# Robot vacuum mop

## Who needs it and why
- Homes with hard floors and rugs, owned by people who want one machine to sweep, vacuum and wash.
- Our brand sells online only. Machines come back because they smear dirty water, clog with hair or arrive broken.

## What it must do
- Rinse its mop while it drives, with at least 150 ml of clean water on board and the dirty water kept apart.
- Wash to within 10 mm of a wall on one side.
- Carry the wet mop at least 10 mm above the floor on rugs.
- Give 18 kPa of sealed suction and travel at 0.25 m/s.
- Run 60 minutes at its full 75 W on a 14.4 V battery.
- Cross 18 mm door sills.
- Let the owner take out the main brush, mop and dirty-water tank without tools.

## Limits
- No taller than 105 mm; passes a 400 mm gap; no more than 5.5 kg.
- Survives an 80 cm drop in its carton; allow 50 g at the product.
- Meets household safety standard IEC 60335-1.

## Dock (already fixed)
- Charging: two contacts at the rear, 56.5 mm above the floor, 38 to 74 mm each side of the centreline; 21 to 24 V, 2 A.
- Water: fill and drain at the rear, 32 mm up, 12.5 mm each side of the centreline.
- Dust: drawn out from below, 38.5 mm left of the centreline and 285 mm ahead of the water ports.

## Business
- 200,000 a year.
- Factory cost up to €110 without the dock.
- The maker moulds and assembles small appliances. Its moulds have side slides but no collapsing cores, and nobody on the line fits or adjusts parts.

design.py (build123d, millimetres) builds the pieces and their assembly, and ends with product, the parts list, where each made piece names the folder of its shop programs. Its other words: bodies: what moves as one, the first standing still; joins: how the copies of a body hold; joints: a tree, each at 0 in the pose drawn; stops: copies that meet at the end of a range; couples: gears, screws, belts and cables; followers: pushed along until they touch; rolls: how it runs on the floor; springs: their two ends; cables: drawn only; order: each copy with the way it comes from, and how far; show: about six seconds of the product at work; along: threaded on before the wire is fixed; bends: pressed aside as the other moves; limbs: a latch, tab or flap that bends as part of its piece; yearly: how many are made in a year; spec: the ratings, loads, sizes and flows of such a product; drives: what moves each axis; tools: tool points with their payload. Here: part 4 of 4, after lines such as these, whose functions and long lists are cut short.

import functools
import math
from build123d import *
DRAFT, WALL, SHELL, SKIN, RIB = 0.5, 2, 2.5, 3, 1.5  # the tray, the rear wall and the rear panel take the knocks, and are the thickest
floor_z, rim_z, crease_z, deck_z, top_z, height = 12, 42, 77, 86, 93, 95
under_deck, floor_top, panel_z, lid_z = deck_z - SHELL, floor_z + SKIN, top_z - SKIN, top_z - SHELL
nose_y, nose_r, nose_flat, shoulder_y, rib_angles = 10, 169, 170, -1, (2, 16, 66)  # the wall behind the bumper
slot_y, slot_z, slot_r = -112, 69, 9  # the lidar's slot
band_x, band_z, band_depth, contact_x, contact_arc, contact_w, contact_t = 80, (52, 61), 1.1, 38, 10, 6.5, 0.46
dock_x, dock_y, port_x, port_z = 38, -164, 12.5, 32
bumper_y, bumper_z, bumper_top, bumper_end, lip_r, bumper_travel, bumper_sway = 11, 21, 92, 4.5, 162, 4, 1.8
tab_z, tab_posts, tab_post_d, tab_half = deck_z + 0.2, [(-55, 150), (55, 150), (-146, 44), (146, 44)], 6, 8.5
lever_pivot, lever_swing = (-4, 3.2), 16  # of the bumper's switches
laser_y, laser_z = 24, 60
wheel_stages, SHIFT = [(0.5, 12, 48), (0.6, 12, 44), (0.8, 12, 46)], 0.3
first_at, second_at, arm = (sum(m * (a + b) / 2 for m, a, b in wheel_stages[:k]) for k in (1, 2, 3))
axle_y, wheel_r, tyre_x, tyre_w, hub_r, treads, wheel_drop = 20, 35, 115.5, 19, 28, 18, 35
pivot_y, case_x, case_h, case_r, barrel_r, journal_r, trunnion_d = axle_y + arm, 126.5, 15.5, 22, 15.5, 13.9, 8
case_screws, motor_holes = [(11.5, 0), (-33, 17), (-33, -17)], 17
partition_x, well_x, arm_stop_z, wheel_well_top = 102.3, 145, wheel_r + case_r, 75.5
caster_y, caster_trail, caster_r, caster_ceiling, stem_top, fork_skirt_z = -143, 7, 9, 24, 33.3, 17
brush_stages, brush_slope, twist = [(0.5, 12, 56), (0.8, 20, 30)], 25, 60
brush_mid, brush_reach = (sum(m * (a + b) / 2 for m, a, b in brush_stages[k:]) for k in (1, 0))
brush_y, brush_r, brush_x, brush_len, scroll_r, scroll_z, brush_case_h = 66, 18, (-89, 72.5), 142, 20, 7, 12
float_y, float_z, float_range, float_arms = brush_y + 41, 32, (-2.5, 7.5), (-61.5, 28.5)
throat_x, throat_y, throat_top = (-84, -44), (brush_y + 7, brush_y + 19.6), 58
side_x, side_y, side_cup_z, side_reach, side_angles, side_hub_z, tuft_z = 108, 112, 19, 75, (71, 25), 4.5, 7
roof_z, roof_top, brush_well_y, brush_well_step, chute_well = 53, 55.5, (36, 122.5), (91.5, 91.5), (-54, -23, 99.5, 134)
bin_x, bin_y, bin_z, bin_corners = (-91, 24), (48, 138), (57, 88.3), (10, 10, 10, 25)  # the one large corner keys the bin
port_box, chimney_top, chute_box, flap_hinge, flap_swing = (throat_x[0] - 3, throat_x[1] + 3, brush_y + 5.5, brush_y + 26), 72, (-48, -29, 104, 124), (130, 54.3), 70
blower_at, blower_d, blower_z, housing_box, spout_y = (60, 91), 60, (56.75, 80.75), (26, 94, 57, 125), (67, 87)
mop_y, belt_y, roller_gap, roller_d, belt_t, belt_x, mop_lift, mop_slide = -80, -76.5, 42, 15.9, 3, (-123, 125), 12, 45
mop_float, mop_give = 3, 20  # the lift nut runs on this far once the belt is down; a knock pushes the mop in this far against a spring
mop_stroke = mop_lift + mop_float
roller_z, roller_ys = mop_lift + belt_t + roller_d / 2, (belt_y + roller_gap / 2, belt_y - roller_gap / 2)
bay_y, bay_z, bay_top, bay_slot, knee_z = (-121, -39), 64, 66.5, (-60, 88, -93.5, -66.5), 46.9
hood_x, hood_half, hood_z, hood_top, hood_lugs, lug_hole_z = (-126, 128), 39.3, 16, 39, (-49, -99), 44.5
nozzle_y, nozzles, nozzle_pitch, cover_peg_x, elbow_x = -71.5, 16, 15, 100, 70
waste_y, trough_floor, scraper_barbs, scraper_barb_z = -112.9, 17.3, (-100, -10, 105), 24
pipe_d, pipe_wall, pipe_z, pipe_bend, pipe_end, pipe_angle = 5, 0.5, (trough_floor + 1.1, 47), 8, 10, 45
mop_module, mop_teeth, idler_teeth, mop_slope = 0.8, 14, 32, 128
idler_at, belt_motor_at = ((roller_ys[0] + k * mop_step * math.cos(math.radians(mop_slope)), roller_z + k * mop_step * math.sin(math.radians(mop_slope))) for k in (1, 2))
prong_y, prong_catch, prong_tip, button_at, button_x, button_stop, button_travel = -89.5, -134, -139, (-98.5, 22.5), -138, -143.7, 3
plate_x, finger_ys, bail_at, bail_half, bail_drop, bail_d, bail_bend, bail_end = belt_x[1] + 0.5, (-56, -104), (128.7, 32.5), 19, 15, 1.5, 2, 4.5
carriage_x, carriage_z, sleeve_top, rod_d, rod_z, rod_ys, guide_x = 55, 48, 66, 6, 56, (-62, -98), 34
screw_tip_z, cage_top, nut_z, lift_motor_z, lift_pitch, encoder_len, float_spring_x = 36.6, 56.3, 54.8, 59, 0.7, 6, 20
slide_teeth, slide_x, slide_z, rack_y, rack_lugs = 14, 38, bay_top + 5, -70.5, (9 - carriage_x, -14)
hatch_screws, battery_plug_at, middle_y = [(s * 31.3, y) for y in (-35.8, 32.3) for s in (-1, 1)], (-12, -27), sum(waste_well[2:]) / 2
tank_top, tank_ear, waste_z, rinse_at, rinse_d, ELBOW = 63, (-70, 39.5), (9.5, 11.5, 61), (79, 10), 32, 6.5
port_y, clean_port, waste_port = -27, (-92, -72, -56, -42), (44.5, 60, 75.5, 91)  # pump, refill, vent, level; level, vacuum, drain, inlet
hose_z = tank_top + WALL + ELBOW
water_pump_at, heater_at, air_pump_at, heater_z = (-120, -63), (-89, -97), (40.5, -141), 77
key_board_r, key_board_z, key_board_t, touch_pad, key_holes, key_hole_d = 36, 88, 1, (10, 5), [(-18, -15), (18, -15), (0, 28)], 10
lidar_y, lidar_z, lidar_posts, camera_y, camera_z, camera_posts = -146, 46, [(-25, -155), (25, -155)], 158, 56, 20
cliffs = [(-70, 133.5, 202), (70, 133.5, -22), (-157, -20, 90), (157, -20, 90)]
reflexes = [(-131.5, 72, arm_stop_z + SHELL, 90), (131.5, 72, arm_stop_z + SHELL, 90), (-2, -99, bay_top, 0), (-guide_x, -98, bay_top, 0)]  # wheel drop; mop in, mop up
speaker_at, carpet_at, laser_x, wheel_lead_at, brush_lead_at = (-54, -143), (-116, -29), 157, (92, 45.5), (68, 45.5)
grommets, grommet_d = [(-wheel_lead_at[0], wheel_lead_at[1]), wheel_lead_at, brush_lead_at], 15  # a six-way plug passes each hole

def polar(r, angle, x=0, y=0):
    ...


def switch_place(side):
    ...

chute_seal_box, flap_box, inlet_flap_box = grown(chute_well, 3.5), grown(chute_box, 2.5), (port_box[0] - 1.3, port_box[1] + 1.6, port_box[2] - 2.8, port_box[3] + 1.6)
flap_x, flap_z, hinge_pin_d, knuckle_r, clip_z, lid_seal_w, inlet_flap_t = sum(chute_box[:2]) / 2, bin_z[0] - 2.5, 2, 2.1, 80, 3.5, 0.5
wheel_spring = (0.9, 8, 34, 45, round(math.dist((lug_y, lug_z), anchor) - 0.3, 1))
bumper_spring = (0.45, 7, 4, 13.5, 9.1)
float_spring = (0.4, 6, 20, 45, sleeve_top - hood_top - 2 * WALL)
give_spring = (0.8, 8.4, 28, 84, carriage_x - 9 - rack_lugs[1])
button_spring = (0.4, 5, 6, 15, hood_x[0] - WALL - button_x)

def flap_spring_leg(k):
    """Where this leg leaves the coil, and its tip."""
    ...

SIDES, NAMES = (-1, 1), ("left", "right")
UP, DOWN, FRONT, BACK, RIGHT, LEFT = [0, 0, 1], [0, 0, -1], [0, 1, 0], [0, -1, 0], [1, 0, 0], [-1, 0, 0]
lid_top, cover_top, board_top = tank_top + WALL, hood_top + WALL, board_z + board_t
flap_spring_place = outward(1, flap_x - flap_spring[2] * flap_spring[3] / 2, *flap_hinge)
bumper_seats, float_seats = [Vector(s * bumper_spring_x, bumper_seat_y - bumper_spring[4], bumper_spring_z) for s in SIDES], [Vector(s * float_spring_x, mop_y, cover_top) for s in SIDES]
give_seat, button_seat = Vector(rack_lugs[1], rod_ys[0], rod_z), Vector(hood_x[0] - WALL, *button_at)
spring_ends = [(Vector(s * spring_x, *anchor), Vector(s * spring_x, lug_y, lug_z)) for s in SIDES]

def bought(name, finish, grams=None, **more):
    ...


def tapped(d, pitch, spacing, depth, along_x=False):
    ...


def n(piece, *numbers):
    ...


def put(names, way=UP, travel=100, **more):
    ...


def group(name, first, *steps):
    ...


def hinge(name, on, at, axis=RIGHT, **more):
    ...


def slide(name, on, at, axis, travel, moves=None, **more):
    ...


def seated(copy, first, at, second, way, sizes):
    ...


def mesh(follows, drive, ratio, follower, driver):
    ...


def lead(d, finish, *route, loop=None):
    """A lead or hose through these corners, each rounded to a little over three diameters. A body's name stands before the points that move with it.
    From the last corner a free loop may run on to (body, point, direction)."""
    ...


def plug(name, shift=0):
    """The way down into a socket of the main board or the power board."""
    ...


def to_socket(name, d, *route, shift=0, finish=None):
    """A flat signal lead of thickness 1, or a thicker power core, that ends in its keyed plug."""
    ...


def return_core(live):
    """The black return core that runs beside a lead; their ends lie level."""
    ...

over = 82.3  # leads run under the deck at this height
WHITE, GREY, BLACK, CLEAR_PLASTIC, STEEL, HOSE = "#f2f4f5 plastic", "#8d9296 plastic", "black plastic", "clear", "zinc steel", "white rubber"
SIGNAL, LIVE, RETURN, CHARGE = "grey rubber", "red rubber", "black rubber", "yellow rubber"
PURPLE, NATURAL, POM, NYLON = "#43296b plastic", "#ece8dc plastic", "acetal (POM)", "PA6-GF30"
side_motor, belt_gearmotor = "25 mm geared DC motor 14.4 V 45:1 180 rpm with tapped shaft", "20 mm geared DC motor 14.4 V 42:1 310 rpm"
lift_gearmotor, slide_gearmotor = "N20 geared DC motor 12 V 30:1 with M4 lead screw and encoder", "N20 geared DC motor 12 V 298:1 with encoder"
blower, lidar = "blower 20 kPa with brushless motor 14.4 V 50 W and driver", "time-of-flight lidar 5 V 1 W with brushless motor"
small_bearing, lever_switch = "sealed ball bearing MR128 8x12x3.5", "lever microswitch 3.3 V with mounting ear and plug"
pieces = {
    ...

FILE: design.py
    "Side brush motor": bought(side_motor, "steel", 74, threads=tapped(3, 0.5, motor_holes, 4)),
    "Side brush shaft": bought(side_motor, "steel", 2.5, threads=[{"male": False, "d": 2, "pitch": 0.4, "from": [0, 0, 14.5], "to": [0, 0, 10.5]}]),
    "Belt motor": bought(belt_gearmotor, "steel", 62, threads=tapped(2.5, 0.45, 15, 4)), "Belt motor shaft": bought(belt_gearmotor, "steel", 2),
    "Lift motor": bought(lift_gearmotor, "steel", 12, threads=tapped(1.6, 0.35, 9, 2.6, True)),
    "Lead screw": bought(lift_gearmotor, "steel", 3, threads=[{"male": True, "d": 4, "pitch": lift_pitch, "from": [0, 0, 1], "to": [0, 0, lift_motor_z - screw_tip_z]}]),
    "Slide motor": bought(slide_gearmotor, "steel", 12), "Slide motor shaft": bought(slide_gearmotor, "steel", 1),
    "Blower": bought(blower, BLACK, 115), "Impeller": bought(blower, GREY, 20), "Lidar": bought(lidar, BLACK, 28), "Lidar head": bought(lidar, BLACK, 17),
    "Side brush tuft": bought("forked nylon bristle tuft 60 long", GREY, 1, material="PA6", flexible=True),
    "Mop belt": bought("endless microfibre mop belt 248 wide, 3 thick, on an elastic backing", "grey fabric", 35, material="fabric"),  # drawn stretched on, at 15 N a run
    "Roller sleeve": bought("EPDM tube 12.7 x 1.6, 238 long", "black rubber", 20, material="rubber EPDM"),
    "Filter": bought("pleated E11 filter cassette 66 x 60 x 23.5 with mesh screen and rubber rim", "white plastic", 18),
    "Battery": bought("Li-ion pack 4S2P 18650 14.4 V 7 Ah with protection board, thermistor and plug", "blue plastic", 420),
    "Battery socket": bought("floating three-way battery socket 15 A", BLACK, 3), "Grommet": bought("split rubber grommet for a 15 mm hole", "black rubber", 1, material="rubber"),
    "Water pump": bought("inline solenoid water pump 12 V 2 W", BLACK, 22), "Air pump": bought("030 diaphragm vacuum pump 12 V 2 W", BLACK, 18),
    "Heater": bought("inline PTC water heater 14.4 V 25 W with thermistor and thermal fuse", "aluminium", 20),
    "Small elbow": bought("barbed elbow for 2.5 mm hose", NATURAL, 0.4, material="PC"), "Large elbow": bought("6 mm stem elbow with a barb for 4.5 mm hose", NATURAL, 0.8, material="PC"),
    "Filter elbow": bought("6 mm stem elbow with a water-stopping membrane filter", NATURAL, 0.8, material="PC"), "Vent membrane": bought("self-adhesive PTFE vent membrane 8 mm", "white plastic", 0.1),
    "Level probe": bought("capacitive level probe 3.3 V, 44 long", BLACK, 3), "Full probe": bought("capacitive level probe 3.3 V, 16 long", BLACK, 2),
    "Dock valve": bought("push-open check valve 8 mm, 2 mm bore", GREY, 2), "Drain valve": bought("push-open check valve 8 mm, 3.8 mm bore", GREY, 2),
    "Tank bush": bought("EPDM sealing bush for a 6 mm stem in a 9 mm hole", "grey rubber", 0.3, material="rubber EPDM"), "Rinse plug": bought("EPDM blanking plug with pull tab for a 32 mm hole", "grey rubber", 3, material="rubber EPDM"),
    "Camera": bought("USB camera module 5 V with two fill lights", BLACK, 12), "Side laser": bought("line laser distance sensor 3.3 V", BLACK, 5),
    "Cliff sensor": bought("infrared cliff sensor 3.3 V", "#3a3d42 plastic", 4), "Reflex barrier": bought("reflective light barrier 3.3 V", BLACK, 1),
    "Bumper switch": bought(lever_switch, BLACK, 1), "Switch lever": bought(lever_switch, "stainless steel", 0.2),
    "Carpet sensor": bought("ultrasonic carpet sensor 3.3 V", "aluminium", 3),
    "Speaker": bought("box speaker 8 ohm 2 W", BLACK, 12)}
for name, piece in pieces.items():
    if "folder" in piece:
        piece["folder"] = piece["folder"] or name.lower().replace(" ", "_")

bodies = {"frame": ["Chassis-1"], "bumper": ["Bumper-1", "Front trim-1", "Camera window-1"], "caster": ["Caster fork-1", "Caster axle-1", "Caster screw-1"], "caster roller": ["Caster roller-1"],
          "brush float": ["Brush housing-1", "Brush guard-1", "Guard lip-1", "Brush gear case-1", "Brush gear lid-1", *n("Brush case screw", 1, 2), "Brush motor-1", *n("Motor screw", 5, 6), "Brush gear pin-1",
                          "Bearing outer ring-3", "Small bearing outer ring-1"],
          "main brush": ["Brush gear-1", "Bearing inner ring-3", "Small bearing inner ring-1", "Brush hub-1", *n("Roller magnet", 1, 2), "Brush core-1", "Brush vanes-1"],
          "brush cluster": ["Brush cluster gear-1"], "brush rotor": ["Brush motor shaft-1", "Motor pinion-3"], "emptying flap": ["Emptying flap-1", "Flap seal-1"],
          "rack": ["Rack-1"], "carriage": ["Carriage-1", "Lift motor-1", *n("Lift motor screw", 1, 2)], "lead screw": ["Lead screw-1"], "lift nut": ["Lift nut-1"], "slide pinion": ["Slide motor shaft-1", "Slide pinion-1"],
          "hood": ["Mop hood-1", "Gallery cover-1", "Scraper-1", "Suction pipe-1", "Mop gear plate-1", "Mop end cap-1", *n("End cap screw", 1, 2), "Belt motor-1", *n("Belt motor screw", 1, 2), "Idler pin-1",
                   "Cassette frame-1", *n("Sole plate", 1, 2), "Cassette end plate-1", *n("End plate screw", 1, 2), "Mop belt-1", *n("Guide pin", 1, 2), "Small elbow-3"],
          "release tab": ["Release tab-1"], "bail": ["Bail-1"],
          "belt roller": ["Roller tube-1", "Roller sleeve-1", *n("Roller plug", 1, 2), "Drive stub-1", "Roller stub-1", "Roller gear-1"], "rear roller": ["Roller tube-2", "Roller sleeve-2", *n("Roller plug", 3, 4), *n("Roller stub", 2, 3)],
          "belt idler": ["Belt idler-1"], "belt rotor": ["Belt motor shaft-1", "Belt pinion-1"], "lidar": ["Lidar head-1"], "blower": ["Impeller-1"]}
brush_axis = lambda reach: (brush_x[1], *polar(reach, brush_slope, brush_y, brush_r))
# The bumper also gives sideways and skews. The lid, bin and its lid, brush guard and roller, waste tank, scraper and mop cassette open or come out by hand; these have no joints
joints = [slide("bumper", "frame", (0, nose_flat, tab_z), BACK, bumper_travel), hinge("caster", "frame", (0, caster_y, caster_ceiling), UP), hinge("caster roller", "caster", (0, caster_y - caster_trail, caster_r)),
          hinge("brush float", "frame", (0, float_y, float_z), LEFT, range=list(float_range), lifted=True), hinge("main brush", "brush float", brush_axis(0)),
          hinge("brush cluster", "brush float", brush_axis(brush_mid)), hinge("brush rotor", "brush float", brush_axis(brush_reach)),
          slide("mop slide", "frame", (0, rod_ys[0], rod_z), RIGHT, mop_slide, "rack"), slide("mop give", "rack", (0, rod_ys[0], rod_z), LEFT, mop_give, "carriage", after={"mop slide": mop_slide}),
          hinge("slide pinion", "frame", (slide_x, rack_y, slide_z), BACK),
          slide("mop lift", "carriage", (0, mop_y, rod_z), DOWN, mop_stroke, "lift nut"), hinge("lead screw", "carriage", (0, mop_y, lift_motor_z), UP),
          slide("mop float", "lift nut", (0, mop_y, nut_z), UP, mop_stroke, "hood", after={"mop lift": mop_stroke}),
          slide("release tab", "hood", (button_x, *button_at), RIGHT, button_travel), hinge("bail", "hood", (bail_at[0], belt_y, bail_at[1]), BACK, slack=True),
          hinge("emptying flap", "frame", (flap_x, *flap_hinge), range=[0, flap_swing]),
          hinge("belt roller", "hood", (0, roller_ys[0], roller_z)), hinge("rear roller", "hood", (0, roller_ys[1], roller_z)),
          hinge("belt idler", "hood", (hood_x[0] - 7, *idler_at)), hinge("belt rotor", "hood", (hood_x[0], *belt_motor_at)),
          hinge("lidar", "frame", (0, lidar_y, slot_z), UP), hinge("blower", "frame", (*blower_at, blower_z[0] + 12), UP)]
couples = [mesh("brush cluster", "main brush", -brush_stages[1][2] / brush_stages[1][1], "Brush cluster gear-1", "Brush gear-1"),
           mesh("brush rotor", "brush cluster", -brush_stages[0][2] / brush_stages[0][1], "Motor pinion-3", "Brush cluster gear-1"),
           mesh("belt idler", "belt roller", -mop_teeth / idler_teeth, "Belt idler-1", "Roller gear-1"), mesh("belt rotor", "belt idler", -idler_teeth / mop_teeth, "Belt pinion-1", "Belt idler-1"),
           {"follows": "rear roller", "drive": "belt roller", "between": n("Roller sleeve", 2, 1), "belt": "Mop belt-1"},
           mesh("slide pinion", "mop slide", 360 / (math.pi * mop_module * slide_teeth), "Slide pinion-1", "Rack-1"),
           mesh("lead screw", "mop lift", 360 / lift_pitch, "Lead screw-1", "Lift nut-1")]
stops = [{"joint": joint, "at": at, "between": between} for joint, at, between in (
    ("bumper", 0, ["Bumper-1", "Top shell-1"]), ("bumper", bumper_travel, ["Bumper-1", "Top shell-1"]), ("brush float", float_range[0], ["Brush housing-1", "Bottom cover-1"]),
    ("brush float", float_range[1], ["Brush housing-1", "Chassis-1"]), ("mop slide", 0, ["Carriage-1", "Rod holder-1"]), ("mop slide", mop_slide, ["Carriage-1", "Rod holder-3"]),
    ("mop give", 0, ["Carriage-1", "Rack-1"]), ("mop give", mop_give, ["Carriage-1", "Rack-1"]), ("mop lift", 0, ["Gallery cover-1", "Carriage-1"]), ("mop lift", mop_stroke, ["Guide pin-1", "Carriage-1"]),
    ("mop float", 0, ["Gallery cover-1", "Lift nut-1"]), ("mop float", mop_stroke, ["Gallery cover-1", "Carriage-1"]), ("release tab", 0, ["Release tab-1", "Mop end cap-1"]),
    ("release tab", button_travel, ["Release tab-1", "Mop gear plate-1"]), ("emptying flap", 0, ["Flap seal-1", "Bin-1"]), ("emptying flap", flap_swing, ["Emptying flap-1", "Bin-1"]))]
limbs = [{"name": "inlet flap", "of": "Inlet flap-1", "box": [[inlet_flap_box[0] - 1, port_box[2], -1], [inlet_flap_box[1] + 1, inlet_flap_box[3] + 1, 2]], "at": [0, port_box[2], chimney_top + inlet_flap_t], "axis": RIGHT, "range": [0, 35]},
         *({"name": name, "of": "Cassette frame-1", "box": [[prong_tip - 1, prong_y + 2 * s - 2, roller_z - 3], [belt_x[0] - 0.2, prong_y + 2 * s + 2, roller_z + 3]], "at": [belt_x[0] - 0.2, prong_y + 2.2 * s, roller_z], "axis": [0, 0, s], "range": [0, 5.5]}
           for s, name in zip(SIDES, ("rear prong", "front prong")))]
followers = [{"joint": limb["name"], "between": [limb["name"], "Release tab-1"], "toward": -1} for limb in limbs[1:]]
drive = lambda joint, case, output, rated, peak, speed: {"joint": joint, "by": [case, output], "rated": rated, "peak": peak, "speed": speed}
drives = [drive("main brush", "Brush motor-1", "Brush motor shaft-1", 0.05, 0.15, 7200), drive("belt roller", "Belt motor-1", "Belt motor shaft-1", 0.15, 0.4, 1860),
          drive("mop slide", "Slide motor-1", "Slide motor shaft-1", 15, 35, 30), drive("mop lift", "Lift motor-1", "Lead screw-1", 20, 50, 7),
          drive("lidar", "Lidar-1", "Lidar head-1", 0.002, 0.005, 2160), drive("blower", "Blower-1", "Impeller-1", 0.008, 0.012, 240000)]
springs = [*(seated(f"Bumper spring-{k}", "frame", at, "bumper", FRONT, bumper_spring) for k, at in enumerate(bumper_seats, 1)),
           *(seated(f"Float spring-{k}", "hood", at, "carriage", UP, float_spring) for k, at in enumerate(float_seats, 1)),
           seated("Give spring-1", "rack", give_seat, "carriage", RIGHT, give_spring), seated("Button spring-1", "hood", button_seat, "release tab", LEFT, button_spring),
           {"copy": "Flap spring-1", **{end: [body, list((flap_spring_place * Pos(flap_spring_leg(k)[1])).position)] for k, end, body in ((0, "from", "emptying flap"), (1, "to", "frame"))}}]
joins = [*([a, "Top shell-1", "glue"] for a in ("Lidar liner-1", "Badge-1", "Left grille-1", "Right grille-1", *n("Charging contact", 1, 2), *n("Deck magnet", 1, 2, 3))),
         *([a, "Top shell-1", "snap"] for a in ("Rear panel-1", "Disc-1")), *([a, "Lid-1", "glue"] for a in n("Lid magnet", 1, 2, 3)),
         *([f"Lid magnet-{k}", f"Deck magnet-{k}", "magnet"] for k in (1, 2, 3)), ["Front trim-1", "Bumper-1", "glue"], ["Camera window-1", "Bumper-1", "glue"],
         ["Caster axle-1", "Caster fork-1", "snap"], ["Brush guard-1", "Brush housing-1", "snap"], ["Guard lip-1", "Brush guard-1", "glue"], ["Brush gear pin-1", "Brush gear case-1", "press"],
         ["Bearing outer ring-3", "Brush gear case-1", "glue"], ["Small bearing outer ring-1", "Brush gear lid-1", "glue"], *([a, "Brush gear-1", "press"] for a in ("Bearing inner ring-3", "Small bearing inner ring-1")),
         ["Motor pinion-3", "Brush motor shaft-1", "glue"], ["Brush hub-1", "Brush core-1", "glue"],
         ["Roller magnet-1", "Brush gear-1", "glue"], ["Roller magnet-2", "Brush hub-1", "glue"], ["Roller magnet-2", "Roller magnet-1", "magnet"],
         ["Brush vanes-1", "Brush core-1", "overmould"], ["Bin-1", "Throat seal-1", "rests"], ["Bin-1", "Chassis-1", "rests"], ["Bin lid-1", "Bin-1", "snap"], ["Lid seal-1", "Bin lid-1", "glue"],
         *([a, "Bin lid-1", "press"] for a in n("Lid pin", 1, 2)), ["Inlet flap-1", "Bin-1", "glue"], ["Flap seal-1", "Emptying flap-1", "glue"], ["Flap pin-1", "Bin-1", "press"],
         ["Spout collar-1", "Blower housing-1", "glue"], ["Battery pad-1", "Chassis-1", "glue"], ["Vent membrane-1", "Clean tank lid-1", "glue"], *([a, "Chassis-1", "snap"] for a in n("Grommet", 1, 2, 3)),
         ["Throat seal-1", "Chassis-1", "glue"], ["Filter gasket-1", "Blower housing-1", "glue"], ["Blower pad-1", "Chassis-1", "glue"], ["Muffler-1", "Chassis-1", "glue"],
         ["Gallery cover-1", "Mop hood-1", "weld"], ["Scraper-1", "Mop hood-1", "snap"], ["Suction pipe-1", "Mop hood-1", "glue"], ["Idler pin-1", "Mop gear plate-1", "press"],
         *([a, "Cassette frame-1", "glue"] for a in n("Sole plate", 1, 2)), ["Belt pinion-1", "Belt motor shaft-1", "press"], ["Cassette frame-1", "Mop gear plate-1", "snap"], ["Slide pinion-1", "Slide motor shaft-1", "glue"],
         *([f"Roller plug-{k}", f"Roller tube-{(k + 1) // 2}", "glue"] for k in (1, 2, 3, 4)), *([a, f"Roller plug-{k}", "press"] for k, a in enumerate(["Drive stub-1", *n("Roller stub", 1, 2, 3)], 1)),
         *([f"Roller sleeve-{k}", f"Roller tube-{k}", "glue"] for k in (1, 2)), *([a, "Gallery cover-1", "press"] for a in n("Guide pin", 1, 2)), ["Small elbow-3", "Gallery cover-1", "glue"],
         *([f"Rod holder-{k}", f"Guide rod-{2 - k % 2}", "press"] for k in (1, 2, 3, 4)),
         ["Clean tank lid-1", "Clean tank-1", "weld"], *([a, "Clean tank lid-1", "glue"] for a in (*n("Small elbow", 1, 2), "Level probe-1")),
         ["Waste tank base-1", "Waste tank-1", "weld"], *([a, "Waste tank-1", "glue"] for a in n("Tank bush", 1, 2, 3, 4)), ["Rinse plug-1", "Waste tank-1", "snap"], ["Waste tank-1", "Battery hatch-1", "snap"],
         *([a, "Chassis-1", "glue"] for a in ("Full probe-1", "Filter elbow-1", *n("Large elbow", 1, 2), "Dock valve-1", "Drain valve-1", "Carpet sensor-1")),
         *([a, "Key board-1", "glue"] for a in n("Touch pad", 1, 2))]
order, cables = [], []
through_grommet = lambda k, *heights: ((grommets[k][0] - 0.6, grommets[k][1] - 0.6, z) for z in heights)
rear_lane = lambda x: ((x, -122, 56.5), (x, -105, 70), (x, -91, 70), (x, -78, over), (x, -36, over))
roof_hose_z = bay_top + ELBOW
for k, (s, side) in enumerate(zip(SIDES, NAMES), 1):
    case, x, out, inward = f"{side.title()} gear case-1", s * (case_x + 8), [s, 0, 0], [-s, 0, 0]
    pins, motor_screws, lid_screws = n("Gear pin", 2 * k - 1, 2 * k), n("Motor screw", 2 * k - 1, 2 * k), n("Gear case screw", 3 * k - 2, 3 * k - 1, 3 * k)
    motor, shaft, pinion, first, second, output, outer, inner, hub, tyre, tuft, side_hub, side_shaft = (f"{piece}-{k}" for piece in (
        "Wheel motor", "Wheel motor shaft", "Motor pinion", "First gear", "Second gear", "Output gear", "Bearing outer ring", "Bearing inner ring", "Wheel hub", "Tyre", "Side brush tuft", "Side brush hub", "Side brush shaft"))
    bodies.update({f"{side} arm": [case, f"Gear case lid-{k}", motor, outer, *pins, *motor_screws, *lid_screws], f"{side} wheel": [output, inner, hub, tyre, f"Hub screw-{k}"],
                   f"{side} second gear": [second], f"{side} first gear": [first], f"{side} rotor": [shaft, pinion], f"{side} side brush": [side_shaft, side_hub, tuft, f"Side brush screw-{k}"], f"{side} switch": [f"Switch lever-{k}"]})
    joints += [hinge(f"{side} arm", "frame", (x, pivot_y, wheel_r), range=[0, wheel_drop], lifted=True), hinge(f"{side} side brush", "frame", (s * side_x, side_y, side_cup_z), UP),
               *(hinge(f"{side} {name}", f"{side} arm", (x, pivot_y - at, wheel_r), LEFT) for name, at in (("wheel", arm), ("second gear", second_at), ("first gear", first_at), ("rotor", 0)))]
    joints += [hinge(f"{side} switch", "frame", (switch_place(s) * Pos(*lever_pivot, 3)).position, DOWN, range=[0, lever_swing])]
    followers += [{"joint": f"{side} switch", "between": [f"Switch lever-{k}", "Bumper-1"], "toward": -1}]
    train = [("wheel", output), ("second gear", second), ("first gear", first), ("rotor", pinion)]
    couples += [mesh(f"{side} {b[0]}", f"{side} {a[0]}", -stage[2] / stage[1], b[1], a[1]) for a, b, stage in zip(train, train[1:], wheel_stages[::-1])]
    stops += [{"joint": f"{side} arm", "at": at, "between": [case, "Chassis-1"]} for at in (0, wheel_drop)]
    drives += [drive(f"{side} wheel", motor, shaft, 0.25, 0.8, 490), drive(f"{side} side brush", f"Side brush motor-{k}", side_shaft, 0.04, 0.15, 1080)]
    hook_end, lug_end = spring_ends[k - 1]
    springs += [{"copy": f"Wheel spring-{k}", "from": ["frame", list(hook_end)], "to": [f"{side} arm", list(hook_end + (lug_end - hook_end).normalized() * wheel_spring[4])]}]
    joins += [*([a, case, "press"] for a in pins), [outer, case, "glue"], [inner, output, "press"], [pinion, shaft, "glue"], [tyre, hub, "overmould"], [tuft, side_hub, "glue"]]
    order += [group(f"{side} tyred hub", hub, {"put": [tyre], "in_place": "poured"}),
              group(f"{side} wheel module", case, put([outer, inner], out, 25), put(pins, out, 25), put([motor, shaft], inward, 40), put(motor_screws, out, 25), put(pinion, out, 25), put(first, out, 25),
                    put(second, out, 25), put(output, out, 40), put(f"Gear case lid-{k}", out, 20), put(lid_screws, out, 15), put(f"@{side} tyred hub", inward, 45), put(f"Hub screw-{k}", inward, 20)),
              group(f"{side} brush", side_hub, put(tuft, [*polar(1, side_angles[k - 1]), 0], 15))]
    lane = lambda x: ((s * x, 95, over), (s * x, 46, over))
    cables += [to_socket(f"{side} wheel", 1.2, f"{side} arm", (s * 93, pivot_y - 10.7, wheel_r), "frame", (s * 94, 55, wheel_r), *through_grommet(k - 1, 42, over)),
               to_socket(f"{side} side brush", 1.2, (s * side_x, side_y, side_cup_z + SHELL + 42.5), (s * side_x, side_y, over), *lane(side_x), (s * 102, 17, over)),
               to_socket(f"{side} sensors", 1, (s * cliffs[1][0], cliffs[1][1], floor_top + 16), (s * cliffs[1][0], cliffs[1][1], 46), (s * 98, 131, 50), (s * 101, 129, 70), (s * 114, 112, over), *lane(114), (s * 106, 6, over), shift=3),
               to_socket(f"{side} sensors", 1, *((switch_place(s) * Pos(0, y, 3)).position for y in (-3.2, -9)), (s * 92, 134, 60), (s * 100, 131, 74), (s * 117, 112, 81.5), *lane(117), (s * 108, 4, over), shift=1),
               to_socket(f"{side} sensors", 1, (s * 131.5, 70, arm_stop_z + SHELL + 8), (s * 131.5, 66, 79.5), (s * 131.5, 40, 79.5), (s * 112, 2, over), shift=-1),
               to_socket(f"{side} sensors", 1, (s * cliffs[3][0], cliffs[3][1], floor_top + 16), (s * cliffs[3][0], cliffs[3][1], 70), (s * 135, -12, 79), (s * 110, -1, over), shift=-3),
               to_socket("charge", 1.2, (s * (contact_x - 1.8), -164.3, 56.5), (s * 35, -149, 56.5), *(((30, -123, 58), (-32, -123, 61), (-40, -146, 61)) if s > 0 else ()),
                         (-74, -147, 58 + s), (-74, -133, 58 + s), (-43 + s, -133, 57 + s), *rear_lane(-43 + s)[:4], shift=s, finish=RETURN if s < 0 else CHARGE)]  # the loop lets the shell be lifted to unplug it

# Supply: pack 14.4 V behind an 8 A fuse, a shunt and the main switch on the power board; dock 21 to 24 V, 2 A through the two contacts to its charger, which watches the pack's thermistor.
# A touch on the stop key or the dock closes the main switch; the controller opens it again, and so does the key by itself when it is held down.
# 14.4 V: eight H-bridges that limit and report their current (wheels 1.5 A each, main brush 2 A, side brushes 0.5 A each, belt 1.2 A, lift and slide 0.4 A);
# behind resettable fuses, the blower (3.5 A) and three low-side switches (heater 1.8 A, pumps 0.2 A).
# 5 V, 3 A from a step-down converter: application processor, lidar, camera, speaker amplifier. 3.3 V, 0.5 A: controller, encoders, switches, light barriers, cliff, carpet, level and laser sensors, key board.
# The controller reads the pack's current and keeps it under 6 A, stops a motor that stalls, and feeds the 12 V motors and pumps by pulse width.
# Each has the lead named after its socket, and each sensor a plug of its own. Cliff, bumper and wheel-drop signals, or the stop key, make the controller switch all bridges off.
cables += [
    to_socket("pack", 1.6, (battery_plug_at[0], battery_plug_at[1] + 1, bay_top + 9), (battery_plug_at[0], battery_plug_at[1] + 1, over - 0.3)),
    to_socket("pack sensor", 1, (battery_plug_at[0] - 5, battery_plug_at[1], bay_top + 9), (battery_plug_at[0] - 5, battery_plug_at[1], over)),
    to_socket("supply", 1.6, *plug("output")[::-1]), to_socket("power control", 1, *plug("control")[::-1]),
    *(to_socket("blower", 1.2, (housing_box[1] + 3, spout_y[1], 70 + k), (housing_box[1] + 3, spout_y[1] + 12 - k, 70 + k), (104, spout_y[1] + 15 - k, 81), (104 + k, 70, over), (104 + k, 14 - k, over), shift=-k) for k in (-1.5, 1.5)),
    to_socket("main brush", 1.2, "brush float", (brush_x[1] - 31.3, *brush_axis(brush_reach)[1:]), (38.5, brush_axis(brush_reach)[1], 36), (39, 93, 46), "frame", (45, 68, 49.5), (56, 42, 44), *through_grommet(2, 44, over), (70, 20, over)),
    to_socket("camera", 1, (-10, camera_y - 6, 66), (-10, 144, 66), (-74, 145, 66), (-97, 128, 74), (-104, 116, over), (-104, 40, over)),
    to_socket("right sensors", 1, (laser_x, laser_y, laser_z + 8), (155, laser_y, 78), (120, 8, over), shift=4),
    to_socket("left sensors", 1, (*carpet_at, floor_top + 8), (*carpet_at, 54), (-126, -25, 64), (-126, -25, over), shift=-4),
    to_socket("lidar", 1, (-19, lidar_y + 6, 56), (-48, lidar_y + 6, 56), *rear_lane(-48)),
    to_socket("speaker", 1, (*speaker_at, floor_top + 12), (*speaker_at, 50), *rear_lane(-54)),
    to_socket("water pump", 1.2, (water_pump_at[0] + 7.5, water_pump_at[1], 77), (-98, water_pump_at[1], 77), (-80, -40, over)),
    to_socket("heater", 1.2, (heater_at[0] + 9, heater_at[1] + 6, 78), (heater_at[0] + 9, -70, 78), (-72, -40, over)),
    to_socket("air pump", 1.2, (air_pump_at[0] - 8, air_pump_at[1], floor_top + 14), (air_pump_at[0] - 8, air_pump_at[1], 50), (44, -122, 56.5), (60, -104, 77), (92, -101, over), (92, -34, over), (-23, -34, over), shift=-2),
    to_socket("slide", 1.2, (slide_x, rack_y + 28 + encoder_len, slide_z + 2), (slide_x, -30, slide_z + 2), (slide_x, -28, over)),
    to_socket("lift", 1.2, "carriage", (0, mop_y + 5, 85.5), (0, -68, 80.5), (0, -62, 80.5), "frame", (22, -38, over), (-2, -22, over)),
    to_socket("belt", 1.2, "hood", (hood_x[0] + 46.5, *belt_motor_at), (-57.5, *belt_motor_at), (-57.5, belt_motor_at[0], 60), "frame", (-57.5, -78, 81), (-57.5, -40, 81), (-36, -28, over)),
    to_socket("wet sensors", 1, (clean_port[3], port_y, lid_top + 4), (clean_port[3], port_y, 80), (4, -20, over), (30, -20, over), shift=-3),
    to_socket("wet sensors", 1, (waste_port[0], port_y, bay_top + 4), (waste_port[0], port_y, over), shift=3),
    *(to_socket("wet sensors", 1, *start, (-42, -89, bay_top + 5), (-46, -78, over), (-46, -38, over), (4, -23, over), shift=k) for k, start in (
        (-1, [(reflexes[2][0] - 5, -100.5, bay_top + 5), (-14, -103.5, bay_top + 5), (-42, -103.5, bay_top + 5)]), (1, [(reflexes[3][0] - 5, -98, bay_top + 5), (-43, -98, bay_top + 5)]))),
    to_socket("keys", 1, (0, 8, key_board_z + 2.8), (0, -1, key_board_z + 2.8), (0, -1, over), (-33, -1, over), (-33, 9, over), (-62, 9, over), (-62, 21, over), (66, 21, over)),  # the loop lets the shell be lifted to unplug it
    # Hoses: tank to pump, heater and nozzles; scraper to waste tank; waste tank to vacuum pump; refill and drain
    lead(4, HOSE, (clean_port[0] - 11, port_y, hose_z), (water_pump_at[0], port_y, hose_z), (water_pump_at[0], water_pump_at[1] + 17, hose_z)),
    lead(4, HOSE, (water_pump_at[0], water_pump_at[1] - 17, hose_z), (water_pump_at[0], heater_at[1], hose_z), (heater_at[0] - 18, heater_at[1], heater_z)),
    lead(4, HOSE, (heater_at[0] + 18, heater_at[1], heater_z), (-20, heater_at[1], heater_z + 1.5), (85, heater_at[1], heater_z + 1.5), (110, nozzle_y, heater_z), (139, nozzle_y, heater_z), (139, nozzle_y, 63),
         loop=("hood", (elbow_x + 11, nozzle_y, cover_top + ELBOW), LEFT)),
    lead(6, HOSE, (waste_port[3] + 11, port_y, roof_hose_z), (112, port_y, roof_hose_z), (148, -50, roof_hose_z), (146, -69, 58),
         loop=("hood", (*polar(pipe_bend + pipe_end, pipe_angle, elbow_x, waste_y), pipe_z[1]), [*polar(-1, pipe_angle), 0])),
    lead(4, HOSE, (waste_port[1], port_y - 11, roof_hose_z), (waste_port[1], -50, roof_hose_z), (91, -63, 78), (91, -84, roof_hose_z), (90, -104, roof_hose_z), (77, -128, 47), (76, air_pump_at[1], floor_top + 7),
         (air_pump_at[0] + 22, air_pump_at[1], floor_top + 7)),
    lead(4, HOSE, (clean_port[1], port_y - 11, hose_z), (clean_port[1], -50, hose_z), (-66, -72, hose_z + 0.3), (-66, -104, hose_z + 0.3), (-62, -130, 44), (-32, -131, 39), (-port_x, -141, port_z), (-port_x, -150.8, port_z)),
    lead(6, HOSE, (waste_port[2], port_y - 11, roof_hose_z), (waste_port[2], -46, roof_hose_z), (99, -66, roof_hose_z), (99, -102.3, roof_hose_z + 0.3), (91, -127, 56), (46, -130, 37), (port_x, -131, port_z), (port_x, -150.8, port_z))]
cables += [return_core(core) for core in cables if core["finish"] in (LIVE, SIGNAL)]

order += [
    group("caster roller", "Caster roller-1", put("Caster axle-1", RIGHT, 30)), group("caster", "Caster fork-1", put("@caster roller", DOWN, 25)),
    group("brush roller", "Brush core-1", {"put": ["Brush vanes-1"], "in_place": "poured"}, put("Brush hub-1", RIGHT, 25), put("Roller magnet-2", RIGHT, 20)),
    group("guard", "Brush guard-1", put("Guard lip-1", DOWN, 10)),
    group("brush module", "Brush gear case-1", put(["Bearing outer ring-3", "Bearing inner ring-3"], RIGHT, 20), put("Brush gear pin-1", RIGHT, 20), put(["Brush motor-1", "Brush motor shaft-1"], LEFT, 15),
          put(n("Motor screw", 5, 6), RIGHT, 20), put("Motor pinion-3", RIGHT, 20), put("Brush cluster gear-1", RIGHT, 20), put("Brush gear-1", RIGHT, 40),
          put(["Small bearing outer ring-1", "Small bearing inner ring-1"], RIGHT, 10), put("Brush gear lid-1", RIGHT, 10),
          put("Roller magnet-1", LEFT, 10), put("@brush roller", LEFT, 25), put("Brush housing-1", LEFT, 170), put(n("Brush case screw", 1, 2), RIGHT, 25), put("@guard", DOWN, 20)),
    group("front roller", "Roller tube-1", put("Roller sleeve-1", RIGHT, 245), put("Roller plug-1", LEFT, 15), put("Roller plug-2", RIGHT, 15)),
    group("idle roller", "Roller tube-2", put("Roller sleeve-2", RIGHT, 245), put("Roller plug-3", LEFT, 15), put("Roller plug-4", RIGHT, 15)),
    group("end plate", "Cassette end plate-1", {"put": ["Bail-1"], "in_place": "opened"}),
    group("cassette", "Cassette frame-1", put("Sole plate-1", DOWN, 12), put("Sole plate-2", UP, 12), put("@front roller", FRONT, 20), put("@idle roller", BACK, 20), put(["Drive stub-1", "Roller stub-2"], LEFT, 20), put(n("Roller stub", 1, 3), RIGHT, 20),
          put("@end plate", RIGHT, 30), put(n("End plate screw", 1, 2), RIGHT, 15), put("Mop belt-1", LEFT, 270)),
    group("belt drive", "Mop gear plate-1", put("Idler pin-1", LEFT, 20), put(["Belt motor-1", "Belt motor shaft-1"], RIGHT, 15), put(n("Belt motor screw", 1, 2), LEFT, 12),
          put(["Belt pinion-1", "Roller gear-1"], LEFT, 15), put("Belt idler-1", LEFT, 15), put("Button spring-1", LEFT, 18), put("Release tab-1", LEFT, 15), put("Mop end cap-1", LEFT, 30)),
    group("carriage", "Carriage-1", put(["Lift motor-1", "Lead screw-1"], UP, 25), put(n("Lift motor screw", 1, 2), DOWN, 20), put("Rack-1", UP, 25), put("Give spring-1", UP, 20), put(n("Guide rod", 1, 2), RIGHT, 170),
          put(n("Rod holder", 1, 2), LEFT, 12), put(n("Rod holder", 3, 4), RIGHT, 12)),
    group("gallery", "Gallery cover-1", put("Lift nut-1", DOWN, 22), put("Small elbow-3", UP, 15)),
    group("mop", "Mop hood-1", put("@gallery", UP, 10), put("Suction pipe-1", UP, 25), put("Scraper-1", DOWN, 30), put("@belt drive", LEFT, 55), put(n("End cap screw", 1, 2), LEFT, 25),
          put("@cassette", RIGHT, 275), put(n("Float spring", 1, 2), UP, 20), put("@carriage", UP, 35), put(n("Guide pin", 1, 2), UP, 45)),
    group("clean tank", "Clean tank-1", put("Clean tank lid-1", UP, 55), put([*n("Small elbow", 1, 2), "Vent membrane-1", "Level probe-1"], UP, 55)),
    group("waste tank", "Waste tank-1", put("Waste tank base-1", DOWN, 20), put([*n("Tank bush", 1, 2, 3, 4), "Rinse plug-1"], UP, 10)),
    group("blower housing", "Blower housing-1", put("Filter gasket-1", LEFT, 10)),
    group("shell", "Top shell-1", put("Left grille-1", RIGHT, 12), put("Right grille-1", LEFT, 12), put("Badge-1", LEFT, 10), put(n("Charging contact", 1, 2), BACK, 12), put("Lidar liner-1", UP, 30),
          put(n("Deck magnet", 1, 2, 3), UP, 10), put("Key board-1", UP, 15), put(n("Key board screw", 1, 2, 3), UP, 15), put(n("Touch pad", 1, 2), UP, 15), put("Rear panel-1", UP, 30), put(n("Panel screw", 1, 2, 3, 4), DOWN, 40), put("Disc-1", UP, 20)),
    group("bumper", "Bumper-1", put("Front trim-1", UP, 10), put("Camera window-1", BACK, 20)),
    group("flap", "Emptying flap-1", put("Flap seal-1", UP, 5)), group("bin lid", "Bin lid-1", put("Lid seal-1", DOWN, 18)),
    group("bin", "Bin-1", put("Inlet flap-1", UP, 22), put("@flap", DOWN, 10), put("Flap spring-1", DOWN, 10), put("Flap pin-1", LEFT, 30), put("@bin lid", UP, 18), put(n("Lid pin", 1, 2), LEFT, 20), put("Filter-1", RIGHT, 65)),
    group("lid", "Lid-1", put(n("Lid magnet", 1, 2, 3), DOWN, 10)),
    {"put": ["Chassis-1"]}, put("Slide base-1", DOWN), put("@mop", DOWN), put(n("Holder screw", 1, 2, 3, 4)), put("@caster", DOWN, 40), put("Caster screw-1"), put(["Dock valve-1", "Drain valve-1"], BACK, 30),
    *(put([f"Side brush motor-{k}", f"Side brush shaft-{k}"]) for k in (1, 2)), put(n("Side motor screw", 1, 2, 3, 4), DOWN, 30),
    put("@left wheel module", DOWN), put("@right wheel module", DOWN), put("@brush module", DOWN), put("Bottom cover-1", DOWN, 40), put(n("Cover screw", 1, 2, 3, 4, 5), DOWN, 20),
    put([*n("Cliff sensor", 1, 2, 3, 4), *n("Reflex barrier", 1, 2, 3, 4), "Speaker-1", "Carpet sensor-1", "Camera-1", "Side laser-1", "Water pump-1", "Heater-1", "Air pump-1", "Battery socket-1", *n("Grommet", 1, 2, 3),
         "Full probe-1", "Filter elbow-1", *n("Large elbow", 1, 2)]),
    *(put([f"Bumper switch-{k}", f"Switch lever-{k}"]) for k in (1, 2)), put(["Lidar-1", "Lidar head-1"]), put(n("Ear screw", *range(1, 21))), put(n("Wheel spring", 1, 2), UP, 30),
    group("slide drive", "Slide motor-1", put("Slide motor shaft-1", BACK, 20), put("Slide pinion-1", BACK, 12)), put("@slide drive", UP, 30), put("Motor clamp-1", UP, 30), put(n("Clamp screw", 1, 2), UP, 30),
    put("@clean tank"), put("Tank screw-1", UP, 30), put(["Throat seal-1", "Blower pad-1", "Muffler-1"], UP, 40), put(["Blower-1", "Impeller-1"], UP, 40),

    put("@blower housing", UP, 50), put(n("Blower screw", 1, 2), UP, 40), put("Spout collar-1", RIGHT, 6), put("Heat spreader-1", UP, 30), put("Thermal pad-1", UP, 30), put("Main board-1", UP, 30), put("Board shield-1", UP, 30), put(n("Board screw", 1, 2, 3, 4), UP, 30),
    put("Power board-1", UP, 30), put(n("Power board screw", 1, 2, 3), UP, 30), put("@shell", UP, 60), put(n("Shell screw", *range(1, 7)), DOWN, 60),
    put(n("Bumper spring", 1, 2), FRONT, 20), {"put": ["@bumper"], "path": [[0, 0, 2.6], [0, 190, 0]]}, put(n("Bumper screw", 1, 2, 3, 4), UP, 20), put("@bin", UP, 45), put("@lid", UP, 20),
    put("@left brush", DOWN, 20), put("@right brush", DOWN, 20), put(n("Side brush screw", 1, 2), DOWN, 15),
    put("Battery pad-1", DOWN, 60), put("Battery-1", DOWN, 70), put("Battery hatch-1", DOWN, 20), put(n("Hatch screw", 1, 2, 3, 4), DOWN, 20), put("@waste tank", DOWN, 65)]

brushing = lambda turns: {"main brush": 540 * turns, "left side brush": -360 * turns, "right side brush": 360 * turns, "lidar": 360 * turns, "blower": 720 * turns}
product = {
    "name": "Robot vacuum with a self-washing track mop", "yearly": 200000, "pieces": pieces, "bodies": bodies, "joins": joins, "joints": joints, "stops": stops, "couples": couples,
    "limbs": limbs, "followers": followers, "springs": springs, "drives": drives, "cables": cables, "order": order,
    "bends": [["Throat seal-1", "Brush housing-1"], *([tuft, piece] for tuft in n("Side brush tuft", 1, 2) for piece in ("Brush guard-1", "Guard lip-1", "Brush vanes-1"))],
    "rolls": {"along": FRONT, "wheels": [["left wheel", "Tyre-1"], ["right wheel", "Tyre-2"], ["caster roller", "Caster roller-1"]]},
    "tools": [{"on": "Bin-1", "at": [sum(bin_x) / 2, sum(bin_y) / 2, sum(bin_z) / 2], "payload_kg": 0.1}, {"on": "Mop belt-1", "at": [0, belt_y, mop_lift], "payload_kg": 0.1}],
    "show": [{"move": {"roll": 150, **brushing(1)}, "seconds": 1.2}, {"move": {"roll": 200, "mop lift": mop_lift, "belt roller": 360, **brushing(2)}, "seconds": 1},
             {"move": {"roll": 400, "mop slide": mop_slide, "belt roller": 1080, **brushing(4)}, "seconds": 1.8}, {"move": {"roll": 500, "mop slide": 0, "belt roller": 1440, **brushing(5)}, "seconds": 1.2},
             {"move": {"mop lift": 0, "bumper": bumper_travel}, "seconds": 0.6}, {"move": {"roll": 400, "bumper": 0, **brushing(6)}, "seconds": 0.8}],
    "spec": {"size": [351, 364, height], "grams": 5000, "volts": 14.4, "watts": 75, "hot": {"Heater-1": 60},
             "flows": [{"of": "air", "in": [sum(throat_x) / 2, sum(throat_y) / 2, roof_z - 8], "out": [housing_box[1] + 2, sum(spout_y) / 2, 70], "open": {"inlet flap": 35}}]}}
